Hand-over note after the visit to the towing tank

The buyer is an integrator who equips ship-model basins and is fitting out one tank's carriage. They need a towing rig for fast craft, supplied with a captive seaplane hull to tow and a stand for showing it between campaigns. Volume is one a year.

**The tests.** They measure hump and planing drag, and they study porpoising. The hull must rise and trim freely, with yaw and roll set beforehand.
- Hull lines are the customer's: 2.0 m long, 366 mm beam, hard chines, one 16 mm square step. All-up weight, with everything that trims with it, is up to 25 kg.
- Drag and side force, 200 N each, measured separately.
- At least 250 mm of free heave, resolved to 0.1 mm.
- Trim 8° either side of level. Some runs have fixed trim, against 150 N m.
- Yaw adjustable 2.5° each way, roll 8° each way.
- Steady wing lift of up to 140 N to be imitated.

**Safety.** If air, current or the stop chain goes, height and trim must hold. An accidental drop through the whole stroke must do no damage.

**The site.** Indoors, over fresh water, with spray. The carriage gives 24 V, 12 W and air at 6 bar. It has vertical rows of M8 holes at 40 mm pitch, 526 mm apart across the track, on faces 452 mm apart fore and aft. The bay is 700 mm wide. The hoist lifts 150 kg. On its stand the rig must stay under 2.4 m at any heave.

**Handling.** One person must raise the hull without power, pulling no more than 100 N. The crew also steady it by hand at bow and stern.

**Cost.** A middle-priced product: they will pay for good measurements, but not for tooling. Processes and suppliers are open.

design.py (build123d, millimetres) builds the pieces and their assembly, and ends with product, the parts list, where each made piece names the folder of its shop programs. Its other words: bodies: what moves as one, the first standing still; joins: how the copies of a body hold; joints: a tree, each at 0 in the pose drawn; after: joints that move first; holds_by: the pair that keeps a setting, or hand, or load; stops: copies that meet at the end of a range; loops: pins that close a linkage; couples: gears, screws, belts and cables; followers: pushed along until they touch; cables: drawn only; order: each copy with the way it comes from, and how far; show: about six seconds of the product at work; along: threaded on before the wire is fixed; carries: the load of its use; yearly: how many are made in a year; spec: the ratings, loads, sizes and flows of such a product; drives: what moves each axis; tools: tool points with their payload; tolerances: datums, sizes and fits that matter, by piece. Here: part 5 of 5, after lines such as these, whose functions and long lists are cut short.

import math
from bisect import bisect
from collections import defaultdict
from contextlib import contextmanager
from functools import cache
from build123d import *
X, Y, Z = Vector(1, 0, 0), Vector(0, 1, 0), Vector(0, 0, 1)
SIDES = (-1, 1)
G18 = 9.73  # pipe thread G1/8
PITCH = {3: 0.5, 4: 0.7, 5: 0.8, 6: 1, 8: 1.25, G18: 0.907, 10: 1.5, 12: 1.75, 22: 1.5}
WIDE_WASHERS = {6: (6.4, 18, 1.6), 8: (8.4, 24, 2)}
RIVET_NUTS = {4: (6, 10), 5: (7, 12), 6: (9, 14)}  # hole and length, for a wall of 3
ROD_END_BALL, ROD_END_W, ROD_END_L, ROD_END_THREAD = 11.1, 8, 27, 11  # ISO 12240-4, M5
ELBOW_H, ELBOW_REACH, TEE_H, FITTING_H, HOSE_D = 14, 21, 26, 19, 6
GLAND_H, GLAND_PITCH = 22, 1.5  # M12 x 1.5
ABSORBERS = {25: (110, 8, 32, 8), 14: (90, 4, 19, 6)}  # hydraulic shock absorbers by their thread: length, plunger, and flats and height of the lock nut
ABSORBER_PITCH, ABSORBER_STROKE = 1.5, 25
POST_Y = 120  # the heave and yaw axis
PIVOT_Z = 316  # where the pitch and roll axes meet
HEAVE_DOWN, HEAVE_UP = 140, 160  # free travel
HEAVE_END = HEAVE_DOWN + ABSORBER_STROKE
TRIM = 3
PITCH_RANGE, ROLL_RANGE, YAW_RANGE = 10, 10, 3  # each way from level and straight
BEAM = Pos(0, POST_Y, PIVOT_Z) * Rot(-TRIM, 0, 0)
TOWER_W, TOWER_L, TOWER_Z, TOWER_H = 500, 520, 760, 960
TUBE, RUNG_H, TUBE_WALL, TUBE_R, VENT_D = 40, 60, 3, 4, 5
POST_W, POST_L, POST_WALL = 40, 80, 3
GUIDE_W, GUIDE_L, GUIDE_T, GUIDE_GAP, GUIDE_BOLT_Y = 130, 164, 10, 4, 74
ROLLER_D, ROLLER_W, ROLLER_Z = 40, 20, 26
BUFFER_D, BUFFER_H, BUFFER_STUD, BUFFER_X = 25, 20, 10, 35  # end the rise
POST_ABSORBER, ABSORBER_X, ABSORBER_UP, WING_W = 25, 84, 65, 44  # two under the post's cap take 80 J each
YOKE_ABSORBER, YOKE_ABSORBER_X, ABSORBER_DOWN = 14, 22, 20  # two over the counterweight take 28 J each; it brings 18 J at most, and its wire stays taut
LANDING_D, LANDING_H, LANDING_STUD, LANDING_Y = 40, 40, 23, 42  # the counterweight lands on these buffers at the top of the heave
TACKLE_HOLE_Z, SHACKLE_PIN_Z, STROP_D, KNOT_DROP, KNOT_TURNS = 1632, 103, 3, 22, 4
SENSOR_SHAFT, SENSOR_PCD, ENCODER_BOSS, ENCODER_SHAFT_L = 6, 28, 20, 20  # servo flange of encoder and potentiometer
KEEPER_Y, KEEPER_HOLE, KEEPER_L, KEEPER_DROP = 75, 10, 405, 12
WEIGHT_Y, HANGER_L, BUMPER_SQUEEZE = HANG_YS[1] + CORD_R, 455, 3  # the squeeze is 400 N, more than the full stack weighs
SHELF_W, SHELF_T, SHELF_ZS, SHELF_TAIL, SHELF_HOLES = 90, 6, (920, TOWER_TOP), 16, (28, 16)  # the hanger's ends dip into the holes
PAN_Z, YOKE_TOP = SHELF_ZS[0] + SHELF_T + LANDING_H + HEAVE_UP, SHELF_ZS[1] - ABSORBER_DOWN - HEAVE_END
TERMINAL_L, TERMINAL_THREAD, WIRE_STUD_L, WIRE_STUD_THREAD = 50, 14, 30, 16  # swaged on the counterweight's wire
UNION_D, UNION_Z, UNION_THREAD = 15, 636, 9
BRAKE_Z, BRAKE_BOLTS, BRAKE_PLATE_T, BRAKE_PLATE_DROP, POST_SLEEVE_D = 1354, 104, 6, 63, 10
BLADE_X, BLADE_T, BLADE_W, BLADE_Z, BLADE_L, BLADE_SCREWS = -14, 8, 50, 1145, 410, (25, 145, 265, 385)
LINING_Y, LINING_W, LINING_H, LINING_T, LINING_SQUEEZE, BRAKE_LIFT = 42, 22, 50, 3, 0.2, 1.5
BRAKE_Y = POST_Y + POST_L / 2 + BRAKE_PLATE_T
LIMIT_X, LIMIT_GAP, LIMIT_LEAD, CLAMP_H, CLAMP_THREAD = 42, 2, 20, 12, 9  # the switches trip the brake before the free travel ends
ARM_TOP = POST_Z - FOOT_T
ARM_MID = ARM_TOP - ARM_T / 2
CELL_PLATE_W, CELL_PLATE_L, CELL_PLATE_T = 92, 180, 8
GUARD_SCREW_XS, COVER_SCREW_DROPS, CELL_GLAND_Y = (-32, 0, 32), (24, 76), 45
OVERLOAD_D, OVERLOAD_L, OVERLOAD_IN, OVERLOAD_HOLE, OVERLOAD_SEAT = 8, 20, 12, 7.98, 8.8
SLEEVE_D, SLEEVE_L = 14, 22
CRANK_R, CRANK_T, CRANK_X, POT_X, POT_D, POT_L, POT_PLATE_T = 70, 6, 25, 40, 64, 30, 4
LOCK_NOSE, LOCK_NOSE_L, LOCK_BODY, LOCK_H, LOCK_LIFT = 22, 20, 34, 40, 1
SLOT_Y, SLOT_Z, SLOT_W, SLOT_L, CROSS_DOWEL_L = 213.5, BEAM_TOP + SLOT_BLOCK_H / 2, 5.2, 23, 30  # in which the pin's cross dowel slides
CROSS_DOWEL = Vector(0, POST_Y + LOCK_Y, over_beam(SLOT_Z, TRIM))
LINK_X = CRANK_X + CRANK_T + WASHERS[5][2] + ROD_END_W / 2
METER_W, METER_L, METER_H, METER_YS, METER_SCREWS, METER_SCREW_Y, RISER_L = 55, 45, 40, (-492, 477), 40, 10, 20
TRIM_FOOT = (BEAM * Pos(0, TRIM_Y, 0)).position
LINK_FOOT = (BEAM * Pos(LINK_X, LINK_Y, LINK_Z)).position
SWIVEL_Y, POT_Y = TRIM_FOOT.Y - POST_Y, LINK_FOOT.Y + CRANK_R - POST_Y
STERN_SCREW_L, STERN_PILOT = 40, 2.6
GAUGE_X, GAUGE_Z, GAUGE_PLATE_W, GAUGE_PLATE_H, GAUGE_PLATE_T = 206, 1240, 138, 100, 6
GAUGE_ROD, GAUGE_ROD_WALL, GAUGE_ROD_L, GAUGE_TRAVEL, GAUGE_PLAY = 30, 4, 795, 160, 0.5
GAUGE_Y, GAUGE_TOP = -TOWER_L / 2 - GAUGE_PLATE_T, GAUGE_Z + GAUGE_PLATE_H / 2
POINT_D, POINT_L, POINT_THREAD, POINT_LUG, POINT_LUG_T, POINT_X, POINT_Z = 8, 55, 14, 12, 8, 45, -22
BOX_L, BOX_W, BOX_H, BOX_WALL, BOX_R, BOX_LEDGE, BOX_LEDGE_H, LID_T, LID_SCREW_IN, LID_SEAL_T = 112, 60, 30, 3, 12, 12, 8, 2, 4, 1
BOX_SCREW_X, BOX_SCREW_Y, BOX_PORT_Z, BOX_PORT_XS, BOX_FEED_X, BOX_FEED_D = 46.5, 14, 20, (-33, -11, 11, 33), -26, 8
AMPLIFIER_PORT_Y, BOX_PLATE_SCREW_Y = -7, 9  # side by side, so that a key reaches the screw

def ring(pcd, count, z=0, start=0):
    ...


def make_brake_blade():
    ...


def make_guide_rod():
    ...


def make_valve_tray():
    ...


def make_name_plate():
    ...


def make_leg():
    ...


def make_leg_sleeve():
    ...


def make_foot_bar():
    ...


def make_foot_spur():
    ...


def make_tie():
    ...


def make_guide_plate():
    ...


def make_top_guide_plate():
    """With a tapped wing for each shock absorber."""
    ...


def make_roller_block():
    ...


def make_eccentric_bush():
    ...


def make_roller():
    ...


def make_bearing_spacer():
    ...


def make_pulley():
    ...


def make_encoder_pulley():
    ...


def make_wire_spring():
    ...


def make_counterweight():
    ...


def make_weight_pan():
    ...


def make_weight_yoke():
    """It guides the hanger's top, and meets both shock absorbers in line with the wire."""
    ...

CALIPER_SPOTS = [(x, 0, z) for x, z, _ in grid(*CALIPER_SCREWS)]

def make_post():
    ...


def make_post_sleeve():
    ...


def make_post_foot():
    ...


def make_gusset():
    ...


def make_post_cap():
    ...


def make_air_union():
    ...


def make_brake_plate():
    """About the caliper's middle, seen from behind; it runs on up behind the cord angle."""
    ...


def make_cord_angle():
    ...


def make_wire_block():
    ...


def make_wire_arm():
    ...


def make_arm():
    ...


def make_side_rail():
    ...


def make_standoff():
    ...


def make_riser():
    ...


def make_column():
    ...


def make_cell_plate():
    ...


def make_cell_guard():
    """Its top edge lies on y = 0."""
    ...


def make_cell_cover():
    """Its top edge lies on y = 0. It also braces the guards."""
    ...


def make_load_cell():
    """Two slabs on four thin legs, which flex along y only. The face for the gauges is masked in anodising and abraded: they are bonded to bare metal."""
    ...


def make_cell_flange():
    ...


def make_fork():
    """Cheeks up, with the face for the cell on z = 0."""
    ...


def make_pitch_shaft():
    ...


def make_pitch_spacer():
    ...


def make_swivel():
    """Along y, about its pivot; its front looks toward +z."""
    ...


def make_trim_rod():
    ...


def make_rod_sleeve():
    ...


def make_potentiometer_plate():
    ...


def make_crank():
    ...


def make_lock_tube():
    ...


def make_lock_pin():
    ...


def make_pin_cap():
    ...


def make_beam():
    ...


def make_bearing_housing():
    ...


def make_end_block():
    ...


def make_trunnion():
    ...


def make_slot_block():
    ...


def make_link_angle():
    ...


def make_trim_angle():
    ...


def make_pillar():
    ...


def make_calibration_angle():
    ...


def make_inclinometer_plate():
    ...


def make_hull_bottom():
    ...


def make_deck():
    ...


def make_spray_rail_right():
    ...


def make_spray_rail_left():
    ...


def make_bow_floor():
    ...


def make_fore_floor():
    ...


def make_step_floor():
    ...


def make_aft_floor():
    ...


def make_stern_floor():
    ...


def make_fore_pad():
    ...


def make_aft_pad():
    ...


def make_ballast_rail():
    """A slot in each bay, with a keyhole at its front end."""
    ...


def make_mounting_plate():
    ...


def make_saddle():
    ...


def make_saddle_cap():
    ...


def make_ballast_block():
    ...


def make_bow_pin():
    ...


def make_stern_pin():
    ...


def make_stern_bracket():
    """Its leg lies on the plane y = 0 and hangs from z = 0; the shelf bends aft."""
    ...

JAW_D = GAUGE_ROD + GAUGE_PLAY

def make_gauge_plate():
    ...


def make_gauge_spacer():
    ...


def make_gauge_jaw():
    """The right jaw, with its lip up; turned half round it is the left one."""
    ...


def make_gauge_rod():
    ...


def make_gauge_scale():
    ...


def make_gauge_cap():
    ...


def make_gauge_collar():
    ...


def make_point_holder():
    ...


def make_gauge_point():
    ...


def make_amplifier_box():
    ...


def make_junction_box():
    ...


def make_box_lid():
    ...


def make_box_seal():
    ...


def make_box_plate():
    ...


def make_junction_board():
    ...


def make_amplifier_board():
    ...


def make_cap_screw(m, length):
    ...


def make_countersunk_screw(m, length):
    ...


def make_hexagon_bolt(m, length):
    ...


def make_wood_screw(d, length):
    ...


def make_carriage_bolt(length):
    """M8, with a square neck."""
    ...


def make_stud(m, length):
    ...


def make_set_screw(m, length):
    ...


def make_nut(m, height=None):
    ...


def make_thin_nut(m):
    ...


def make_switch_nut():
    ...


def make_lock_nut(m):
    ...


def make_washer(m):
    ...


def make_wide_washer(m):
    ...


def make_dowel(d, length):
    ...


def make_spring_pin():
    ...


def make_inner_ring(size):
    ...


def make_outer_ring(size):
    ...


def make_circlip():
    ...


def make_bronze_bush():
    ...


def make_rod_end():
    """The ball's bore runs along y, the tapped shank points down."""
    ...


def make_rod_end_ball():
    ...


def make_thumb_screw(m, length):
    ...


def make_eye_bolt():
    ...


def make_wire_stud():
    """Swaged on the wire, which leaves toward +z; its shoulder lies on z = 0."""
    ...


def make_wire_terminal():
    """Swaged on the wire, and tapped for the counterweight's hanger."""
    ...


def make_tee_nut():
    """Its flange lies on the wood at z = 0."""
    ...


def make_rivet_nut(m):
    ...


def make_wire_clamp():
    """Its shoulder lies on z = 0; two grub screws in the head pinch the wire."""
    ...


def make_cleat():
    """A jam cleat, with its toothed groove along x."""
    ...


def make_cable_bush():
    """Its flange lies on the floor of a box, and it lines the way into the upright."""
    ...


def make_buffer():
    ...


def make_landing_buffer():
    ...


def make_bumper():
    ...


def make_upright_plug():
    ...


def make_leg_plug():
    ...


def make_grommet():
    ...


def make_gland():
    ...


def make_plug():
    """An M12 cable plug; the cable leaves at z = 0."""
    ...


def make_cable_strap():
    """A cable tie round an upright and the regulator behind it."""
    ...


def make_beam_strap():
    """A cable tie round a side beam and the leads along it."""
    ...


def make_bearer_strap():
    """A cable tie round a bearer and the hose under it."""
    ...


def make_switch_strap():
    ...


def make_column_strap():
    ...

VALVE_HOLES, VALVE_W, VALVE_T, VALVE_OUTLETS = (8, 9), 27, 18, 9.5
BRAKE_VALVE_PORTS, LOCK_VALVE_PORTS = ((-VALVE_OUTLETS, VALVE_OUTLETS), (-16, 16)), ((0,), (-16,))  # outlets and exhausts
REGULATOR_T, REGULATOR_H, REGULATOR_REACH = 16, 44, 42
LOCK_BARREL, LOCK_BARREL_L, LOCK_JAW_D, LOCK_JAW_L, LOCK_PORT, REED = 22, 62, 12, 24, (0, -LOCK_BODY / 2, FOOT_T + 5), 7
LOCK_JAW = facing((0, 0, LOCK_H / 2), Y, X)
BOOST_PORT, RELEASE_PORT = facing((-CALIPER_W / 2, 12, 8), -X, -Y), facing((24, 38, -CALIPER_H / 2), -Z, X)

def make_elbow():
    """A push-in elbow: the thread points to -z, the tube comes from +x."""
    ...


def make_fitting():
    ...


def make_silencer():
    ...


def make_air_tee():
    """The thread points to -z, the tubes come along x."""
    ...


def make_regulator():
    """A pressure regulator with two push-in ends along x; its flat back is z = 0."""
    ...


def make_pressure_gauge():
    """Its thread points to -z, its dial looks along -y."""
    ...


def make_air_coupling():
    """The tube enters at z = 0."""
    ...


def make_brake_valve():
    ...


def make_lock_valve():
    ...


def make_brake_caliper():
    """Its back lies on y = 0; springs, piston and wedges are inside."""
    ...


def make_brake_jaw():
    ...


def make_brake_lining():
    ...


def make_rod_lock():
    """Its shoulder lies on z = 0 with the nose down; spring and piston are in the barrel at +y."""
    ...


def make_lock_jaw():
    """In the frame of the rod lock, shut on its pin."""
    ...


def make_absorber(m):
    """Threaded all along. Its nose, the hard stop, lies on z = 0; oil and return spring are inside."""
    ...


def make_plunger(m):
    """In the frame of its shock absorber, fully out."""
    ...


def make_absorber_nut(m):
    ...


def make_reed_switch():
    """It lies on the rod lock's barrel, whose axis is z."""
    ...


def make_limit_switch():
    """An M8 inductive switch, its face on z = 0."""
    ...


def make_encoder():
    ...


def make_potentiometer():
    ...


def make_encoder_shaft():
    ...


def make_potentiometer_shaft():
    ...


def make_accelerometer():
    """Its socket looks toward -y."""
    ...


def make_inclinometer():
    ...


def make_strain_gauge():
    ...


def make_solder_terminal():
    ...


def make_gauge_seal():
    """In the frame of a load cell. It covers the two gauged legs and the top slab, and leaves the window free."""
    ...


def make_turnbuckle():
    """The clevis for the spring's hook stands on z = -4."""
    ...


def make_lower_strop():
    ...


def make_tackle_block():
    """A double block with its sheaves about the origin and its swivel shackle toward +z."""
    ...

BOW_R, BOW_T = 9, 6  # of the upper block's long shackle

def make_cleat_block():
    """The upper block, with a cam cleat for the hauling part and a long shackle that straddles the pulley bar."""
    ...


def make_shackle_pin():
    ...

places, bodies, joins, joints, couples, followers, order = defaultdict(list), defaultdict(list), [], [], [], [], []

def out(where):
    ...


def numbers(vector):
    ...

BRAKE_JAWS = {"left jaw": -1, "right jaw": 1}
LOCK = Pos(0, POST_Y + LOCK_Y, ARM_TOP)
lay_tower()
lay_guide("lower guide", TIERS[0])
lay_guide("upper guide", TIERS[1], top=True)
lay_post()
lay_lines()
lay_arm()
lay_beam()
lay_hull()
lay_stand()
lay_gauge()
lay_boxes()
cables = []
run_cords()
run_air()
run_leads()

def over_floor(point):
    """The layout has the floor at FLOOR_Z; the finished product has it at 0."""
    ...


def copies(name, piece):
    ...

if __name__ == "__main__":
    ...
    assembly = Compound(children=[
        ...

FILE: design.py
        *copies("Valve tray", make_valve_tray()),  # Valve tray
        *copies("Name plate", make_name_plate()),  # Name plate
        *copies("Upright plug", make_upright_plug()),  # Upright plug
        *copies("Grommet", make_grommet()),  # Grommet
        *copies("Guide plate", make_guide_plate()),  # Guide plate
        *copies("Top guide plate", make_top_guide_plate()),  # Top guide plate
        *copies("Absorber M25", make_absorber(POST_ABSORBER)),  # Absorber M25
        *copies("Plunger M25", make_plunger(POST_ABSORBER)),  # Plunger M25
        *copies("Absorber nut M25", make_absorber_nut(POST_ABSORBER)),  # Absorber nut M25
        *copies("Absorber M14", make_absorber(YOKE_ABSORBER)),  # Absorber M14
        *copies("Plunger M14", make_plunger(YOKE_ABSORBER)),  # Plunger M14
        *copies("Absorber nut M14", make_absorber_nut(YOKE_ABSORBER)),  # Absorber nut M14
        *copies("Landing buffer", make_landing_buffer()),  # Landing buffer
        *copies("Roller block", make_roller_block()),  # Roller block
        *copies("Countersunk screw M5x20", make_countersunk_screw(5, 20)),  # Countersunk screw M5x20
        *copies("Eccentric bush", make_eccentric_bush()),  # Eccentric bush
        *copies("Roller", make_roller()),  # Roller
        *copies("Bearing spacer", make_bearing_spacer()),  # Bearing spacer
        *copies("Inner ring 608", make_inner_ring(608)),  # Inner ring 608
        *copies("Outer ring 608", make_outer_ring(608)),  # Outer ring 608
        *copies("Hexagon bolt M8x80", make_hexagon_bolt(8, 80)),  # Hexagon bolt M8x80
        *copies("Nut M8", make_nut(8)),  # Nut M8
        *copies("Hexagon bolt M8x55", make_hexagon_bolt(8, 55)),  # Hexagon bolt M8x55
        *copies("Cap screw M6x80", make_cap_screw(6, 80)),  # Cap screw M6x80
        *copies("Washer M6", make_washer(6)),  # Washer M6
        *copies("Lock nut M6", make_lock_nut(6)),  # Lock nut M6
        *copies("Brake plate", make_brake_plate()),  # Brake plate
        *copies("Brake blade", make_brake_blade()),  # Brake blade
        *copies("Brake caliper", make_brake_caliper()),  # Brake caliper
        *copies("Brake jaw", make_brake_jaw()),  # Brake jaw
        *copies("Brake lining", make_brake_lining()),  # Brake lining
        *copies("Elbow", make_elbow()),  # Elbow
        *copies("Rivet nut M6", make_rivet_nut(6)),  # Rivet nut M6
        *copies("Buffer", make_buffer()),  # Buffer
        *copies("Post foot", make_post_foot()),  # Post foot
        *copies("Post", make_post()),  # Post
        *copies("Gusset", make_gusset()),  # Gusset
        *copies("Air union", make_air_union()),  # Air union
        *copies("Eye bolt", make_eye_bolt()),  # Eye bolt
        *copies("Post cap", make_post_cap()),  # Post cap
        *copies("Cap screw M6x90", make_cap_screw(6, 90)),  # Cap screw M6x90
        *copies("Cord angle", make_cord_angle()),  # Cord angle
        *copies("Wire stud", make_wire_stud()),  # Wire stud
        *copies("Wire clamp", make_wire_clamp()),  # Wire clamp
        *copies("Nut M4", make_nut(4)),  # Nut M4
        *copies("Post sleeve", make_post_sleeve()),  # Post sleeve
        *copies("Cap screw M6x100", make_cap_screw(6, 100)),  # Cap screw M6x100
        *copies("Rivet nut M5", make_rivet_nut(5)),  # Rivet nut M5
        *copies("Wire block", make_wire_block()),  # Wire block
        *copies("Wire arm", make_wire_arm()),  # Wire arm
        *copies("Cap screw M4x10", make_cap_screw(4, 10)),  # Cap screw M4x10
        *copies("Cap screw M5x35", make_cap_screw(5, 35)),  # Cap screw M5x35
        *copies("Limit switch", make_limit_switch()),  # Limit switch
        *copies("Switch nut", make_switch_nut()),  # Switch nut
        *copies("Pulley", make_pulley()),  # Pulley
        *copies("Cap screw M8x25", make_cap_screw(8, 25)),  # Cap screw M8x25
        *copies("Thin nut M8", make_thin_nut(8)),  # Thin nut M8
        *copies("Encoder", make_encoder()),  # Encoder
        *copies("Encoder shaft", make_encoder_shaft()),  # Encoder shaft
        *copies("Countersunk screw M3x16", make_countersunk_screw(3, 16)),  # Countersunk screw M3x16
        *copies("Encoder pulley", make_encoder_pulley()),  # Encoder pulley
        *copies("Set screw M3x6", make_set_screw(3, 6)),  # Set screw M3x6
        *copies("Turnbuckle", make_turnbuckle()),  # Turnbuckle
        *copies("Wire spring", make_wire_spring()),  # Wire spring
        *copies("Cap screw M5x25", make_cap_screw(5, 25)),  # Cap screw M5x25
        *copies("Weight pan", make_weight_pan()),  # Weight pan
        *copies("Weight yoke", make_weight_yoke()),  # Weight yoke
        *copies("Stud M8x455", make_stud(8, HANGER_L)),  # Stud M8x455
        *copies("Stud M8x405", make_stud(8, KEEPER_L)),  # Stud M8x405
        *copies("Bumper", make_bumper()),  # Bumper
        *copies("Lock nut M8", make_lock_nut(8)),  # Lock nut M8
        *copies("Counterweight", make_counterweight()),  # Counterweight
        *copies("Wire terminal", make_wire_terminal()),  # Wire terminal
        *copies("Guide rod", make_guide_rod()),  # Guide rod
        *copies("Cap screw M6x16", make_cap_screw(6, 16)),  # Cap screw M6x16
        *copies("Cleat", make_cleat()),  # Cleat
        *copies("Cap screw M3x10", make_cap_screw(3, 10)),  # Cap screw M3x10
        *copies("Tackle block", make_tackle_block()),  # Tackle block
        *copies("Cleat block", make_cleat_block()),  # Cleat block
        *copies("Shackle pin", make_shackle_pin()),  # Shackle pin
        *copies("Lower strop", make_lower_strop()),  # Lower strop
        *copies("Load cell", make_load_cell()),  # Load cell
        *copies("Strain gauge", make_strain_gauge()),  # Strain gauge
        *copies("Solder terminal", make_solder_terminal()),  # Solder terminal
        *copies("Gauge seal", make_gauge_seal()),  # Gauge seal
        *copies("Cell flange", make_cell_flange()),  # Cell flange
        *copies("Countersunk screw M6x12", make_countersunk_screw(6, 12)),  # Countersunk screw M6x12
        *copies("Cap screw M5x20", make_cap_screw(5, 20)),  # Cap screw M5x20
        *copies("Lock nut M5", make_lock_nut(5)),  # Lock nut M5
        *copies("Fork", make_fork()),  # Fork
        *copies("Cell plate", make_cell_plate()),  # Cell plate
        *copies("Cell guard", make_cell_guard()),  # Cell guard

        *copies("Cell cover", make_cell_cover()),  # Cell cover
        *copies("Dowel 8x20", make_dowel(OVERLOAD_D, OVERLOAD_L)),  # Dowel 8x20
        *copies("Column", make_column()),  # Column
        *copies("Arm", make_arm()),  # Arm
        *copies("Countersunk screw M5x25", make_countersunk_screw(5, 25)),  # Countersunk screw M5x25
        *copies("Standoff", make_standoff()),  # Standoff
        *copies("Side rail", make_side_rail()),  # Side rail
        *copies("Cap screw M4x20", make_cap_screw(4, 20)),  # Cap screw M4x20
        *copies("Swivel", make_swivel()),  # Swivel
        *copies("Dowel 4x10", make_dowel(4, 10)),  # Dowel 4x10
        *copies("Dowel 4x14", make_dowel(4, 14)),  # Dowel 4x14
        *copies("Potentiometer plate", make_potentiometer_plate()),  # Potentiometer plate
        *copies("Potentiometer", make_potentiometer()),  # Potentiometer
        *copies("Potentiometer shaft", make_potentiometer_shaft()),  # Potentiometer shaft
        *copies("Countersunk screw M3x10", make_countersunk_screw(3, 10)),  # Countersunk screw M3x10
        *copies("Crank", make_crank()),  # Crank
        *copies("Cap screw M4x12", make_cap_screw(4, 12)),  # Cap screw M4x12
        *copies("Rod lock", make_rod_lock()),  # Rod lock
        *copies("Lock jaw", make_lock_jaw()),  # Lock jaw
        *copies("Reed switch", make_reed_switch()),  # Reed switch
        *copies("Switch strap", make_switch_strap()),  # Switch strap
        *copies("Lock pin", make_lock_pin()),  # Lock pin
        *copies("Pin cap", make_pin_cap()),  # Pin cap
        *copies("Dowel 5x30", make_dowel(5, CROSS_DOWEL_L)),  # Dowel 5x30
        *copies("Lock tube", make_lock_tube()),  # Lock tube
        *copies("Bronze bush", make_bronze_bush()),  # Bronze bush
        *copies("Cap screw M6x20", make_cap_screw(6, 20)),  # Cap screw M6x20
        *copies("Beam", make_beam()),  # Beam
        *copies("Bearing housing", make_bearing_housing()),  # Bearing housing
        *copies("Inner ring 6001", make_inner_ring(6001)),  # Inner ring 6001
        *copies("Outer ring 6001", make_outer_ring(6001)),  # Outer ring 6001
        *copies("Pitch spacer", make_pitch_spacer()),  # Pitch spacer
        *copies("End block", make_end_block()),  # End block
        *copies("Trunnion", make_trunnion()),  # Trunnion
        *copies("Spring pin", make_spring_pin()),  # Spring pin
        *copies("Slot block", make_slot_block()),  # Slot block
        *copies("Riser", make_riser()),  # Riser
        *copies("Accelerometer", make_accelerometer()),  # Accelerometer
        *copies("Cap screw M4x16", make_cap_screw(4, 16)),  # Cap screw M4x16
        *copies("Cap screw M4x35", make_cap_screw(4, 35)),  # Cap screw M4x35
        *copies("Inclinometer plate", make_inclinometer_plate()),  # Inclinometer plate
        *copies("Cap screw M4x8", make_cap_screw(4, 8)),  # Cap screw M4x8
        *copies("Inclinometer", make_inclinometer()),  # Inclinometer
        *copies("Pillar", make_pillar()),  # Pillar
        *copies("Calibration angle", make_calibration_angle()),  # Calibration angle
        *copies("Cap screw M5x45", make_cap_screw(5, 45)),  # Cap screw M5x45
        *copies("Rod end", make_rod_end()),  # Rod end
        *copies("Rod end ball", make_rod_end_ball()),  # Rod end ball
        *copies("Nut M5", make_nut(5)),  # Nut M5
        *copies("Hexagon bolt M5x50", make_hexagon_bolt(5, 50)),  # Hexagon bolt M5x50
        *copies("Link angle", make_link_angle()),  # Link angle
        *copies("Trim angle", make_trim_angle()),  # Trim angle
        *copies("Cap screw M5x30", make_cap_screw(5, 30)),  # Cap screw M5x30
        *copies("Stud M5x20", make_stud(5, 20)),  # Stud M5x20
        *copies("Rod sleeve", make_rod_sleeve()),  # Rod sleeve
        *copies("Pitch shaft", make_pitch_shaft()),  # Pitch shaft
        *copies("Circlip", make_circlip()),  # Circlip
        *copies("Set screw M5x10", make_set_screw(5, 10)),  # Set screw M5x10
        *copies("Trim rod", make_trim_rod()),  # Trim rod
        *copies("Stud M5x156", make_stud(5, 156)),  # Stud M5x156
        *copies("Thin nut M5", make_thin_nut(5)),  # Thin nut M5
        *copies("Washer M5", make_washer(5)),  # Washer M5
        *copies("Cap screw M5x16", make_cap_screw(5, 16)),  # Cap screw M5x16
        *copies("Hull bottom", make_hull_bottom()),  # Hull bottom
        *copies("Bow floor", make_bow_floor()),  # Bow floor
        *copies("Fore floor", make_fore_floor()),  # Fore floor
        *copies("Step floor", make_step_floor()),  # Step floor
        *copies("Aft floor", make_aft_floor()),  # Aft floor
        *copies("Stern floor", make_stern_floor()),  # Stern floor
        *copies("Fore pad", make_fore_pad()),  # Fore pad
        *copies("Tee nut", make_tee_nut()),  # Tee nut
        *copies("Aft pad", make_aft_pad()),  # Aft pad
        *copies("Ballast rail", make_ballast_rail()),  # Ballast rail
        *copies("Carriage bolt", make_carriage_bolt(90)),  # Carriage bolt
        *copies("Wood screw 4x40", make_wood_screw(4, STERN_SCREW_L)),  # Wood screw 4x40
        *copies("Cap screw M6x25", make_cap_screw(6, 25)),  # Cap screw M6x25
        *copies("Stern bracket", make_stern_bracket()),  # Stern bracket
        *copies("Stern pin", make_stern_pin()),  # Stern pin
        *copies("Mounting plate", make_mounting_plate()),  # Mounting plate
        *copies("Saddle", make_saddle()),  # Saddle
        *copies("Countersunk screw M6x16", make_countersunk_screw(6, 16)),  # Countersunk screw M6x16
        *copies("Wide washer M8", make_wide_washer(8)),  # Wide washer M8
        *copies("Ballast block", make_ballast_block()),  # Ballast block
        *copies("Washer M8", make_washer(8)),  # Washer M8
        *copies("Deck", make_deck()),  # Deck
        *copies("Bow pin", make_bow_pin()),  # Bow pin
        *copies("Wide washer M6", make_wide_washer(6)),  # Wide washer M6
        *copies("Cap screw M6x30", make_cap_screw(6, 30)),  # Cap screw M6x30
        *copies("Spray rail left", make_spray_rail_left()),  # Spray rail left
        *copies("Spray rail right", make_spray_rail_right()),  # Spray rail right
        *copies("Saddle cap", make_saddle_cap()),  # Saddle cap
        *copies("Foot bar", make_foot_bar()),  # Foot bar
        *copies("Foot spur", make_foot_spur()),  # Foot spur
        *copies("Leg", make_leg()),  # Leg
        *copies("Leg plug", make_leg_plug()),  # Leg plug
        *copies("Leg sleeve", make_leg_sleeve()),  # Leg sleeve
        *copies("Hexagon bolt M8x50", make_hexagon_bolt(8, 50)),  # Hexagon bolt M8x50
        *copies("Tie", make_tie()),  # Tie
        *copies("Hexagon bolt M8x45", make_hexagon_bolt(8, 45)),  # Hexagon bolt M8x45
        *copies("Gauge spacer", make_gauge_spacer()),  # Gauge spacer
        *copies("Gauge plate", make_gauge_plate()),  # Gauge plate
        *copies("Gauge jaw", make_gauge_jaw()),  # Gauge jaw
        *copies("Countersunk screw M5x16", make_countersunk_screw(5, 16)),  # Countersunk screw M5x16
        *copies("Point holder", make_point_holder()),  # Point holder
        *copies("Countersunk screw M4x12", make_countersunk_screw(4, 12)),  # Countersunk screw M4x12
        *copies("Countersunk screw M8x60", make_countersunk_screw(8, 60)),  # Countersunk screw M8x60
        *copies("Gauge point", make_gauge_point()),  # Gauge point
        *copies("Gauge rod", make_gauge_rod()),  # Gauge rod
        *copies("Gauge scale", make_gauge_scale()),  # Gauge scale
        *copies("Gauge cap", make_gauge_cap()),  # Gauge cap
        *copies("Thin nut M12", make_thin_nut(12)),  # Thin nut M12
        *copies("Hexagon bolt M12x25", make_hexagon_bolt(12, 25)),  # Hexagon bolt M12x25
        *copies("Cap screw M4x6", make_cap_screw(4, 6)),  # Cap screw M4x6
        *copies("Gauge collar", make_gauge_collar()),  # Gauge collar
        *copies("Thumb screw M4x16", make_thumb_screw(4, 16)),  # Thumb screw M4x16
        *copies("Thumb screw M4x25", make_thumb_screw(4, 25)),  # Thumb screw M4x25
        *copies("Rivet nut M4", make_rivet_nut(4)),  # Rivet nut M4
        *copies("Box plate", make_box_plate()),  # Box plate
        *copies("Amplifier box", make_amplifier_box()),  # Amplifier box
        *copies("Countersunk screw M4x10", make_countersunk_screw(4, 10)),  # Countersunk screw M4x10
        *copies("Cable bush", make_cable_bush()),  # Cable bush
        *copies("Amplifier board", make_amplifier_board()),  # Amplifier board
        *copies("Cap screw M3x6", make_cap_screw(3, 6)),  # Cap screw M3x6
        *copies("Gland", make_gland()),  # Gland
        *copies("Box lid", make_box_lid()),  # Box lid
        *copies("Box seal", make_box_seal()),  # Box seal
        *copies("Cap screw M3x8", make_cap_screw(3, 8)),  # Cap screw M3x8
        *copies("Junction box", make_junction_box()),  # Junction box
        *copies("Junction board", make_junction_board()),  # Junction board
        *copies("Lock valve", make_lock_valve()),  # Lock valve
        *copies("Fitting", make_fitting()),  # Fitting
        *copies("Silencer", make_silencer()),  # Silencer
        *copies("Cap screw M3x22", make_cap_screw(3, 22)),  # Cap screw M3x22
        *copies("Brake valve", make_brake_valve()),  # Brake valve
        *copies("Air tee", make_air_tee()),  # Air tee
        *copies("Regulator", make_regulator()),  # Regulator
        *copies("Pressure gauge", make_pressure_gauge()),  # Pressure gauge
        *copies("Cable strap", make_cable_strap()),  # Cable strap
        *copies("Beam strap", make_beam_strap()),  # Beam strap
        *copies("Bearer strap", make_bearer_strap()),  # Bearer strap
        *copies("Column strap", make_column_strap()),  # Column strap
        *copies("Air coupling", make_air_coupling()),  # Air coupling
        *copies("Plug", make_plug()),  # Plug
    ])


# ================================================================ product
STEEL, ALLOY, STRONG_ALLOY, SHEET_ALLOY = "mild steel S235", "aluminium 6061-T6", "aluminium 7075-T6", "aluminium 5052-H32"
STAINLESS, ACETAL = "stainless steel 303", "acetal (POM)"
BLUE, BLACK, YELLOW, BRONZE = "#12467f paint", "black paint", "#e8d400 paint", "#8a7452 paint"
MADE = [
    (STEEL, BLUE, ["Front upright", "Rear upright", "Cross beam", "Side beam", "Lower bearer", "Notched bearer", "Upper bearer", "Rail tube", "Switch rail tube", "Brake track",
                   "Height strip", "Lug", "Pulley web", "Pulley bar", "Pulley stand", "Lower shelf", "Shelf rib", "Upper shelf", "Box tray", "Valve tray"]),
    (STEEL, BLACK, ["Leg", "Foot bar", "Foot spur", "Tie", "Counterweight", "Weight pan", "Weight yoke", "Cord angle", "Ballast block"]),
    (STEEL, "zinc steel", ["Leg sleeve"]),
    (ALLOY, "aluminium", ["Guide plate", "Top guide plate", "Roller block", "Post", "Post sleeve", "Post foot", "Gusset", "Post cap", "Air union", "Wire block", "Wire arm",
                          "Arm", "Side rail", "Standoff", "Riser", "Column", "Cell plate", "Cell flange", "Swivel", "Potentiometer plate", "Crank", "Trim angle", "Pin cap",
                          "Beam", "Bearing housing", "End block", "Link angle", "Pillar", "Calibration angle", "Inclinometer plate",
                          "Mounting plate", "Saddle", "Saddle cap", "Bow pin", "Stern pin",
                          "Gauge plate", "Gauge spacer", "Gauge jaw", "Gauge rod", "Gauge cap", "Gauge collar", "Point holder", "Junction box", "Box plate"]),
    (ALLOY, BRONZE, ["Amplifier box", "Box lid"]),
    (ALLOY, BLACK, ["Brake plate", "Lock tube", "Cell guard", "Cell cover", "Fork"]),
    (STRONG_ALLOY, "black anodised aluminium", ["Load cell"]),
    (SHEET_ALLOY, "aluminium", ["Stern bracket"]),
    (STAINLESS, "stainless steel", ["Eccentric bush", "Bearing spacer", "Pitch shaft", "Pitch spacer", "Trim rod", "Lock pin", "Trunnion", "Gauge point", "Guide rod"]),
    ("stainless steel 304", "stainless steel", ["Gauge scale", "Brake blade"]),
    ("spring steel", "#4a2a1c paint", ["Wire spring"]),
    ("brass C360", "brass", ["Rod sleeve"]),
    ("phosphor bronze", "bronze", ["Slot block"]),
    (ACETAL, "#d2301e plastic", ["Roller"]),
    (ACETAL, "black plastic", ["Pulley", "Encoder pulley"]),
    ("ABS", "white plastic", ["Name plate"]),
    ("cedar", YELLOW, ["Hull bottom", "Deck"]),
    ("ABS", YELLOW, ["Spray rail left", "Spray rail right"]),
    ("plywood", BLACK, ["Bow floor", "Fore floor", "Step floor", "Aft floor", "Stern floor", "Fore pad", "Aft pad", "Ballast rail"]),
    ("FR4", "green plastic", ["Junction board", "Amplifier board"]),
]
STANDARDS = {"Cap screw": "ISO4762", "Countersunk screw": "ISO10642", "Hexagon bolt": "ISO4017", "Set screw": "ISO4026", "Stud": "ROD", "Nut": "ISO4032", "Thin nut": "ISO4035",
             "Lock nut": "ISO7040", "Washer": "ISO7089", "Dowel": "ISO2338", "Wood screw": "WOOD", "Inner ring": "BEARING", "Outer ring": "BEARING"}


def male(d, start, end, pitch=None):
    return {"male": True, "d": d, "pitch": pitch or PITCH[d], "from": numbers(Vector(start)), "to": numbers(Vector(end))}


def female(d, points, way, depth, pitch=None):
    return [{**male(d, p, Vector(p) - way * depth, pitch), "male": False} for p in points]


def sold(name, material, finish, grams, *threads, **words):
    return {"bought": name, "material": material, "finish": finish, "grams": grams, **({"threads": list(threads)} if threads else {}), **words}


def valve_ports(outlets, exhausts):
    return female(G18, [(x, VALVE_W / 2, VALVE_T / 2) for x in outlets], Y, 8) + female(G18, [(x, -VALVE_W / 2, VALVE_T / 2) for x in (0, *exhausts)], -Y, 8)


PORT = male(G18, (0, 0, 0), (0, 0, -6))
SERVO_FLANGE = female(3, ring(SENSOR_PCD, 3), Z, 10)
BRAKE_UNIT = "caliper brake for an 8 mm blade, shut by springs, opened by its air cylinder at 4.5 bar; holds 630 N without air, 900 N with 3 bar on its boost port"
LOCK_UNIT = "rod lock for a 10 mm rod, shut by a spring, opened by its air cylinder at 4 bar; holds 400 N both ways"
ENCODER_UNIT, POT_UNIT = "incremental encoder, 38 mm, 5000 lines, 24 V 40 mA", "precision potentiometer 5 kOhm, brass case, 6 mm shaft"
ROD_END_UNIT = "rod end ISO 12240-4 M5, female"
pieces = {name: {"folder": name.lower().replace(" ", "_"), "material": material, "finish": finish} for material, finish, names in MADE for name in names}
pieces |= {name: {"bought": f"{STANDARDS[kind]} {size}", "material": "stainless steel", "finish": "stainless steel"}
           for name in places for kind, _, size in [name.rpartition(" ")] if kind in STANDARDS}
pieces |= {f"Wide washer M{m}": sold(f"large washer ISO 7093 M{m}", "stainless steel", "stainless steel", m - 3) for m in WIDE_WASHERS}
pieces |= {f"Rivet nut M{m}": sold(f"flush rivet nut M{m}", "stainless steel", "stainless steel", m - 3, *female(m, [(0, 0, -TUBE_WALL)], Z, length - TUBE_WALL)) for m, (_, length) in RIVET_NUTS.items()}
pieces |= {f"Thumb screw M4x{n}": sold(f"knurled thumb screw DIN 464 M4x{n}", "stainless steel", "stainless steel", 9, male(4, (0, 0, 0), (0, 0, -n))) for n in (16, 25)}
pieces |= {
    "Gland": {"bought": "GLAND M12"},
    "Switch nut": {"bought": "ISO4035 M8x1"},
    "Circlip": sold("external circlip DIN 471 12", "spring steel", "blackened steel", 0.5, flexible=True),
    "Bronze bush": sold("sintered bronze bush 10 x 16 x 16", "sintered bronze", "bronze", 13),
    "Spring pin": sold("slotted spring pin ISO 8752 5 x 40, heavy duty", "stainless spring steel", "stainless steel", 3.7),
    "Rod end": sold(ROD_END_UNIT, "steel", "zinc steel", 15, *female(5, [(0, 0, -ROD_END_L)], -Z, ROD_END_THREAD)),
    "Rod end ball": sold(ROD_END_UNIT, "steel", "chrome", 4),
    "Eye bolt": sold("eye bolt M6", "stainless steel", "stainless steel", 20, male(6, (0, 0, 0), (0, 0, -9))),
    "Wire stud": sold("swaged stud terminal M5 for 2.5 mm wire, 3.2 kN", "stainless steel", "stainless steel", 9, male(5, (0, 0, 0), (0, 0, -WIRE_STUD_THREAD))),
    "Wire terminal": sold("swaged terminal with inner thread M8 for 2.5 mm wire, 3.2 kN", "stainless steel", "stainless steel", 14, *female(8, [(0, 0, 0)], -Z, TERMINAL_THREAD + 2)),
    "Carriage bolt": sold("carriage bolt DIN 603 M8 x 90, fully threaded", "stainless steel", "stainless steel", 36, male(8, (0, 0, -5), (0, 0, -90))),
    "Tee nut": sold("tee nut M8", "stainless steel", "stainless steel", 6, *female(8, [(0, 0, 1.5)], Z, 11)),
    "Wire clamp": sold("wire clamp M4 with grub screws, for wire to 1.5 mm, 300 N", "stainless steel", "stainless steel", 5, male(4, (0, 0, 0), (0, 0, -CLAMP_THREAD))),
    "Cleat": sold("jam cleat for rope of 2 to 4 mm", "PA6", "black plastic", 5),
    "Cable bush": sold("nylon cable bush 8 x 6 x 9", "PA6", "black plastic", 0.3),
    "Buffer": sold("rubber buffer 25 x 20 with stud M6 x 10", "rubber", "black rubber", 20, male(6, (0, 0, 0), (0, 0, -BUFFER_STUD))),
    "Landing buffer": sold("rubber buffer 40 x 40 with stud M8 x 23", "rubber", "black rubber", 90, male(8, (0, 0, 0), (0, 0, -LANDING_STUD))),
    "Bumper": sold("hollow rubber spring 30 x 12 x 20", "rubber", "black rubber", 14),
    "Upright plug": sold("tube plug 40 x 40", "HDPE", "black plastic", 8),
    "Box seal": sold("self-adhesive gasket of cellular rubber 112 x 60 x 2, squeezed to 1", "rubber", "black rubber", 0.5),
    "Leg plug": sold("tube plug 30 x 30", "HDPE", "black plastic", 5),
    "Grommet": sold("rubber grommet for a 12 mm hole, 12 x 8, 3 mm panel", "rubber", "black rubber", 1, flexible=True),
    "Cable strap": sold("cable tie 3.6 x 300", "PA6", "white plastic", 1, flexible=True),
    "Beam strap": sold("cable tie 3.6 x 250", "PA6", "black plastic", 1, flexible=True),
    "Bearer strap": sold("cable tie 3.6 x 250", "PA6", "black plastic", 1, flexible=True),
    "Column strap": sold("cable tie 3.6 x 200", "PA6", "white plastic", 0.7, flexible=True),
    "Elbow": sold("push-in elbow G1/8 for 6 mm tube", "brass", "black plastic", 14, PORT),
    "Fitting": sold("push-in fitting G1/8 for 6 mm tube", "brass", "nickel", 10, PORT),
    "Silencer": sold("sintered silencer G1/8", "sintered bronze", "bronze", 7, PORT),
    "Regulator": sold("in-line pressure regulator 1 to 8 bar with return flow, for 6 mm tube", "brass", "brass", 120, *female(G18, [(0, REGULATOR_H, REGULATOR_T / 2)], Y, 8)),
    "Pressure gauge": sold("pressure gauge 63 mm, 10 bar, G1/8 bottom entry", "steel", "black paint", 110, PORT),
    "Air tee": sold("push-in branch tee G1/8 for 6 mm tube", "brass", "black plastic", 20, PORT),
    "Air coupling": sold("quick coupling plug for 6 mm tube", "brass", "nickel", 14),
    "Plug": sold("cable plug M12, 12 poles, 30 V 1.5 A", "brass", "nickel", 35),
    "Switch strap": sold("cable tie 3.6 x 140", "PA6", "white plastic", 0.4, flexible=True),
    "Brake valve": sold("solenoid valve 5/2 G1/8, spring return, 24 V 3 W", "aluminium", "aluminium", 120, *valve_ports(*BRAKE_VALVE_PORTS)),
    "Lock valve": sold("solenoid valve 3/2 G1/8, normally closed, 24 V 3 W", "aluminium", "aluminium", 110, *valve_ports(*LOCK_VALVE_PORTS)),
    "Brake caliper": sold(BRAKE_UNIT, "aluminium", "black paint", 800, *female(6, CALIPER_SPOTS, -Y, 13),
                          *(t for port in (BOOST_PORT, RELEASE_PORT) for t in female(G18, [port.position], out(port), 8))),
    "Brake jaw": sold(BRAKE_UNIT, "stainless steel", "stainless steel", 95),
    "Brake lining": sold(BRAKE_UNIT, "rubber-bonded friction lining", "black rubber", 6),
    "Rod lock": sold(LOCK_UNIT, "aluminium", "aluminium", 190, male(LOCK_NOSE, (0, 0, 0), (0, 0, -LOCK_NOSE_L)), *female(G18, [LOCK_PORT], -Y, 7)),
    "Lock jaw": sold(LOCK_UNIT, "bronze", "bronze", 20),
    "Reed switch": sold("reed switch for air cylinders, 24 V 100 mA", "PA6", "black plastic", 2),
    "Limit switch": sold("inductive switch M8, two-wire, 4 mm range, 24 V 100 mA", "brass", "nickel", 18, male(8, (0, 0, 0), (0, 0, 45), 1)),
    "Encoder": sold(ENCODER_UNIT, "aluminium", "black paint", 90, *SERVO_FLANGE),
    "Encoder shaft": sold(ENCODER_UNIT, "stainless steel", "stainless steel", 10),
    "Potentiometer": sold(POT_UNIT, "brass", "brass", 190, *SERVO_FLANGE),
    "Potentiometer shaft": sold(POT_UNIT, "stainless steel", "stainless steel", 7),
    "Accelerometer": sold("servo accelerometer 5 g, 24 V 15 mA", "aluminium", "#8f9083 paint", 180, *female(4, [(s * METER_SCREWS / 2, METER_SCREW_Y, 0) for s in SIDES], -Z, 12)),
    "Inclinometer": sold("inclinometer 15 degrees, 24 V 15 mA", "aluminium", "aluminium", 45, *female(4, [(0, 0, 0)], -Z, 10)),
    "Strain gauge": sold("foil strain gauge 350 Ohm", "polyimide", "#b06a20 plastic", 0.02),
    "Solder terminal": sold("bondable solder terminal, four pads", "FR4", "copper", 0.3),
    "Gauge seal": sold("silicone coating for strain gauges, neutral cure", "silicone", "white plastic", 4),
    "Cleat block": sold("double block 22 mm with becket, cam cleat and long shackle, 1.5 kN", "stainless steel", "stainless steel", 130, *female(6, [(0, BOW_R + BOW_T / 2, SHACKLE_PIN_Z)], Y, BOW_T)),
    "Shackle pin": sold("screw pin of a 6 mm shackle", "stainless steel", "stainless steel", 8, male(6, (0, 0, -2 * BOW_R), (0, 0, -2 * BOW_R - BOW_T))),
    "Lower strop": sold("polyester rope strop 3 x 430", "polyester rope", "#d8c9a0 plastic", 6, flexible=True),
    "Turnbuckle": sold("wire turnbuckle M3 with clevis", "brass", "brass", 22),
    "Tackle block": sold("double block 22 mm with swivel shackle", "stainless steel", "stainless steel", 70),
}
for m, joules, masses, (case, plunger, nut) in ((POST_ABSORBER, 80, "9 to 130", (250, 20, 24)), (YOKE_ABSORBER, 28, "1 to 20", (75, 5, 7))):
    absorber = f"hydraulic shock absorber M{m} x {ABSORBER_PITCH}, self-compensating, stroke {ABSORBER_STROKE}, {joules} J, {masses} kg, with return spring and end stop"
    pieces[f"Absorber M{m}"] = sold(absorber, "stainless steel", "blackened steel", case, male(m, (0, 0, 0), (0, 0, -ABSORBERS[m][0]), ABSORBER_PITCH))
    pieces[f"Plunger M{m}"] = sold(absorber, "stainless steel", "chrome", plunger)
    pieces[f"Absorber nut M{m}"] = sold(f"lock nut M{m} x {ABSORBER_PITCH} of a shock absorber", "stainless steel", "stainless steel", nut,
                                        *female(m, [(0, 0, 0)], -Z, ABSORBERS[m][3], ABSORBER_PITCH))
for name in ("Hull bottom", "Deck"):
    pieces[name]["inside"] = BLACK
pieces["Trim rod"]["threads"] = [male(5, (0, 0, -9), (0, 0, -2))]
pieces["Rod sleeve"]["threads"] = female(5, [(0, 0, SLEEVE_L)], Z, SLEEVE_L)
pieces["Gauge point"]["threads"] = [male(5, (0, 0, POINT_L - POINT_THREAD), (0, 0, POINT_L))]
pieces["Point holder"]["threads"] = female(5, [(0, POINT_LUG_T / 2, 1.5 * POINT_LUG)], Y, POINT_LUG_T)
pieces["Junction box"]["threads"] = female(12, [(x, BOX_W / 2, BOX_PORT_Z) for x in BOX_PORT_XS], Y, BOX_WALL, GLAND_PITCH) + \
                                    [t for s in SIDES for t in female(12, [(s * BOX_L / 2, 0, BOX_PORT_Z)], X * s, BOX_WALL, GLAND_PITCH)]
pieces["Amplifier box"]["threads"] = female(12, [(BOX_L / 2, AMPLIFIER_PORT_Y, BOX_PORT_Z)], X, BOX_WALL, GLAND_PITCH)
pieces["Cell plate"]["threads"] = female(12, [(0, CELL_GLAND_Y, CELL_PLATE_T)], Z, CELL_PLATE_T, GLAND_PITCH)
pieces["Top guide plate"]["threads"] = female(POST_ABSORBER, [(s * ABSORBER_X, 0, GUIDE_T) for s in SIDES], Z, GUIDE_T, ABSORBER_PITCH)
pieces["Upper shelf"]["threads"] = female(YOKE_ABSORBER, [(s * YOKE_ABSORBER_X, 0, SHELF_T) for s in SIDES], Z, SHELF_T, ABSORBER_PITCH)
pieces["Hexagon bolt M8x50"] |= {"material": "steel", "finish": "brass"}  # yellow zinc

PIVOT = [0, POST_Y, PIVOT_Z]
CRANK_PIN = [LINK_X, LINK_FOOT.Y, ARM_MID]
BRAKE_NEWTONS = 900  # the springs on each jaw; at a friction of 0.35 the two hold 2.6 times a model of 25 kg
LOCK_NEWTONS = 1400  # the spring on its jaw; the 400 N that it holds are 84 N m about the pivot, three times the drag's moment
BRAKE_OPEN, BRAKE_SHUT = (dict.fromkeys(BRAKE_JAWS, lift) for lift in (BRAKE_LIFT, 0))

product = {
    "name": "Towing rig with captive seaplane hull",
    "yearly": 1,
    "pieces": pieces,
    "bodies": dict(bodies),
    "joins": joins,
    "joints": [
        # In a run the water moves heave and pitch. Without air or current the brake's springs hold the post.
        {"name": "heave", "type": "slide", "on": "frame", "moves": "post", "at": [0, POST_Y, TOWER_Z + RUNG_H + GUIDE_T + ROLLER_Z], "axis": [0, 0, 1], "range": [-HEAVE_END, HEAVE_UP],
         "after": {**BRAKE_OPEN, "gauge": GAUGE_TRAVEL}, "holds_by": ["Brake lining-1", "Brake blade-1"]},
        {"name": "yaw", "type": "hinge", "on": "post", "moves": "arm", "at": [0, POST_Y, ARM_TOP], "axis": [0, 0, 1], "range": [-YAW_RANGE, YAW_RANGE], "holds_by": ["Arm-1", "Post foot-1"]},
        {"name": "pitch", "type": "hinge", "on": "arm", "moves": "beam", "at": PIVOT, "axis": [-1, 0, 0], "range": [-PITCH_RANGE - TRIM, PITCH_RANGE - TRIM],
         "after": {"lock": LOCK_LIFT}, "holds_by": ["Swivel-1", "Trim rod-1"]},
        {"name": "roll", "type": "hinge", "on": "beam", "moves": "hull", "at": PIVOT, "axis": numbers(BEAM.y_axis.direction), "range": [-ROLL_RANGE, ROLL_RANGE], "holds_by": ["Saddle cap-1", "Trunnion-1"]},
        *({"name": jaw, "type": "slide", "on": "post", "moves": jaw, "at": [BLADE_X, BRAKE_Y + LINING_Y, BRAKE_Z], "axis": [s, 0, 0], "range": [0, BRAKE_LIFT]} for jaw, s in BRAKE_JAWS.items()),
        {"name": "lock", "type": "slide", "on": "arm", "moves": "lock", "at": numbers((LOCK * LOCK_JAW).position), "axis": [0, 1, 0], "range": [0, LOCK_LIFT]},
        {"name": "lock pin", "type": "slide", "on": "arm", "moves": "lock pin", "at": numbers(LOCK.position), "axis": [0, 0, 1]},
        {"name": "gauge", "type": "slide", "on": "frame", "moves": "gauge", "at": [GAUGE_X, GAUGE_Y - JAW_D / 2, GAUGE_Z], "axis": [0, 0, 1], "range": [0, GAUGE_TRAVEL],
         "holds_by": ["Thumb screw M4x25-1", "Gauge rod-1"]},
        {"name": "counterweight", "type": "slide", "on": "frame", "moves": "counterweight", "at": [0, WEIGHT_Y, PAN_Z], "axis": [0, 0, -1], "range": [-HEAVE_END, HEAVE_UP]},
        {"name": "crank", "type": "hinge", "on": "arm", "moves": "crank", "at": [CRANK_X, POST_Y + POT_Y, ARM_MID], "axis": [1, 0, 0]},
        {"name": "link", "type": "hinge", "on": "beam", "moves": "link", "at": numbers(LINK_FOOT), "axis": [1, 0, 0]},
        {"name": "trim rod", "type": "hinge", "on": "beam", "moves": "trim rod", "at": numbers(TRIM_FOOT), "axis": [1, 0, 0]},
        {"name": "swivel", "type": "slide", "on": "trim rod", "moves": "swivel", "at": [0, TRIM_FOOT.Y, ARM_MID], "axis": [0, 0, 1]},
        *joints,
    ],
    "stops": [
        {"joint": "heave", "at": HEAVE_UP, "between": ["Post foot-1", "Buffer-1"]},
        {"joint": "heave", "at": -HEAVE_END, "between": ["Post cap-1", "Absorber M25-1"]},
        {"joint": "pitch", "at": PITCH_RANGE - TRIM, "between": ["Pin cap-1", "Bumper-2"]},
        {"joint": "pitch", "at": -PITCH_RANGE - TRIM, "between": ["Slot block-1", "Bumper-3"]},
        {"joint": "gauge", "at": 0, "between": ["Gauge cap-1", "Gauge jaw-1"]},
        {"joint": "gauge", "at": GAUGE_TRAVEL, "between": ["Cap screw M4x6-2", "Gauge plate-1"]},
    ],
    "loops": [
        {"between": ["link", "crank"], "at": CRANK_PIN, "axis": [1, 0, 0]},
        {"between": ["swivel", "arm"], "at": [0, TRIM_FOOT.Y, ARM_MID], "axis": [1, 0, 0]},
        {"between": ["beam", "lock pin"], "type": "slot", "at": numbers(CROSS_DOWEL), "axis": [1, 0, 0], "along": numbers(BEAM.y_axis.direction)},
    ],
    "couples": [*couples, {"follows": "counterweight", "drive": "heave", "ratio": 1, "cable": True}],
    "followers": followers,
    "drives": [
        *({"joint": jaw, "by": ["Brake caliper-1", f"Brake jaw-{k}"], "rated": BRAKE_NEWTONS, "peak": BRAKE_NEWTONS, "speed": 30} for k, jaw in enumerate(BRAKE_JAWS, 1)),
        {"joint": "lock", "by": ["Rod lock-1", "Lock jaw-1"], "rated": LOCK_NEWTONS, "peak": LOCK_NEWTONS, "speed": 30},
    ],
    "tools": [{"on": "Beam-1", "at": PIVOT, "payload_kg": 25}],
    "cables": cables,
    "order": order,  # the tower hangs from a hoist until its stand is bolted on; cables, wires and tubes go in last
    "show": [
        {"move": {"yaw": 2.5, "roll": 7, "gauge": GAUGE_TRAVEL}, "seconds": 0.9},
        {"move": {"lock": LOCK_LIFT, **BRAKE_OPEN}, "seconds": 0.4},
        {"move": {"heave": -110, "pitch": -3}, "seconds": 0.9},
        {"move": {"heave": -20, "pitch": 6}, "seconds": 0.8},
        {"move": {"heave": 110, "pitch": -8}, "seconds": 0.9},
        {"move": {"heave": 40, "pitch": 5}, "seconds": 0.7},
        {"move": {"heave": 0, "pitch": 0}, "seconds": 0.6},
        {"move": {"lock": 0, **BRAKE_SHUT}, "seconds": 0.4},
        {"move": {"yaw": 0, "roll": 0, "gauge": 0}, "seconds": 0.8},
    ],
    # Dowel holes that are reamed through both pieces while they are screwed together; the easy one is then opened
    "tolerances": {"together": [["Cell flange", "Load cell"], ["Cell plate", "Load cell"], ["Cell flange", "Cell flange"],
                                ["Cell plate", "Column"], ["Arm", "Column"], ["Cell guard", "Fork"]]},
    "carries": [{"on": ["Beam-1"], "newtons": 200, "way": [0, 1, 0]}],
    "spec": {
        "grams": 126000,  # on the stand, with all weights
        "volts": 24,
        "watts": 12,
        "flows": [{"of": "air", "bar": 6, "bore": 3, "in": over_floor([ELBOW_REACH - 2, POST_Y - POST_L / 2 - ELBOW_H, UNION_Z]),  # through the post, to the lock
                   "out": over_floor([0, POST_Y + POST_L / 2 + ELBOW_H, UNION_Z - ELBOW_REACH + 2])}],
    },
}
for item in (*product["joints"], *product["loops"], *product["tools"]):
    item["at"] = over_floor(item["at"])
for line in cables:
    for held in line["through"]:
        held[1] = over_floor(held[1])
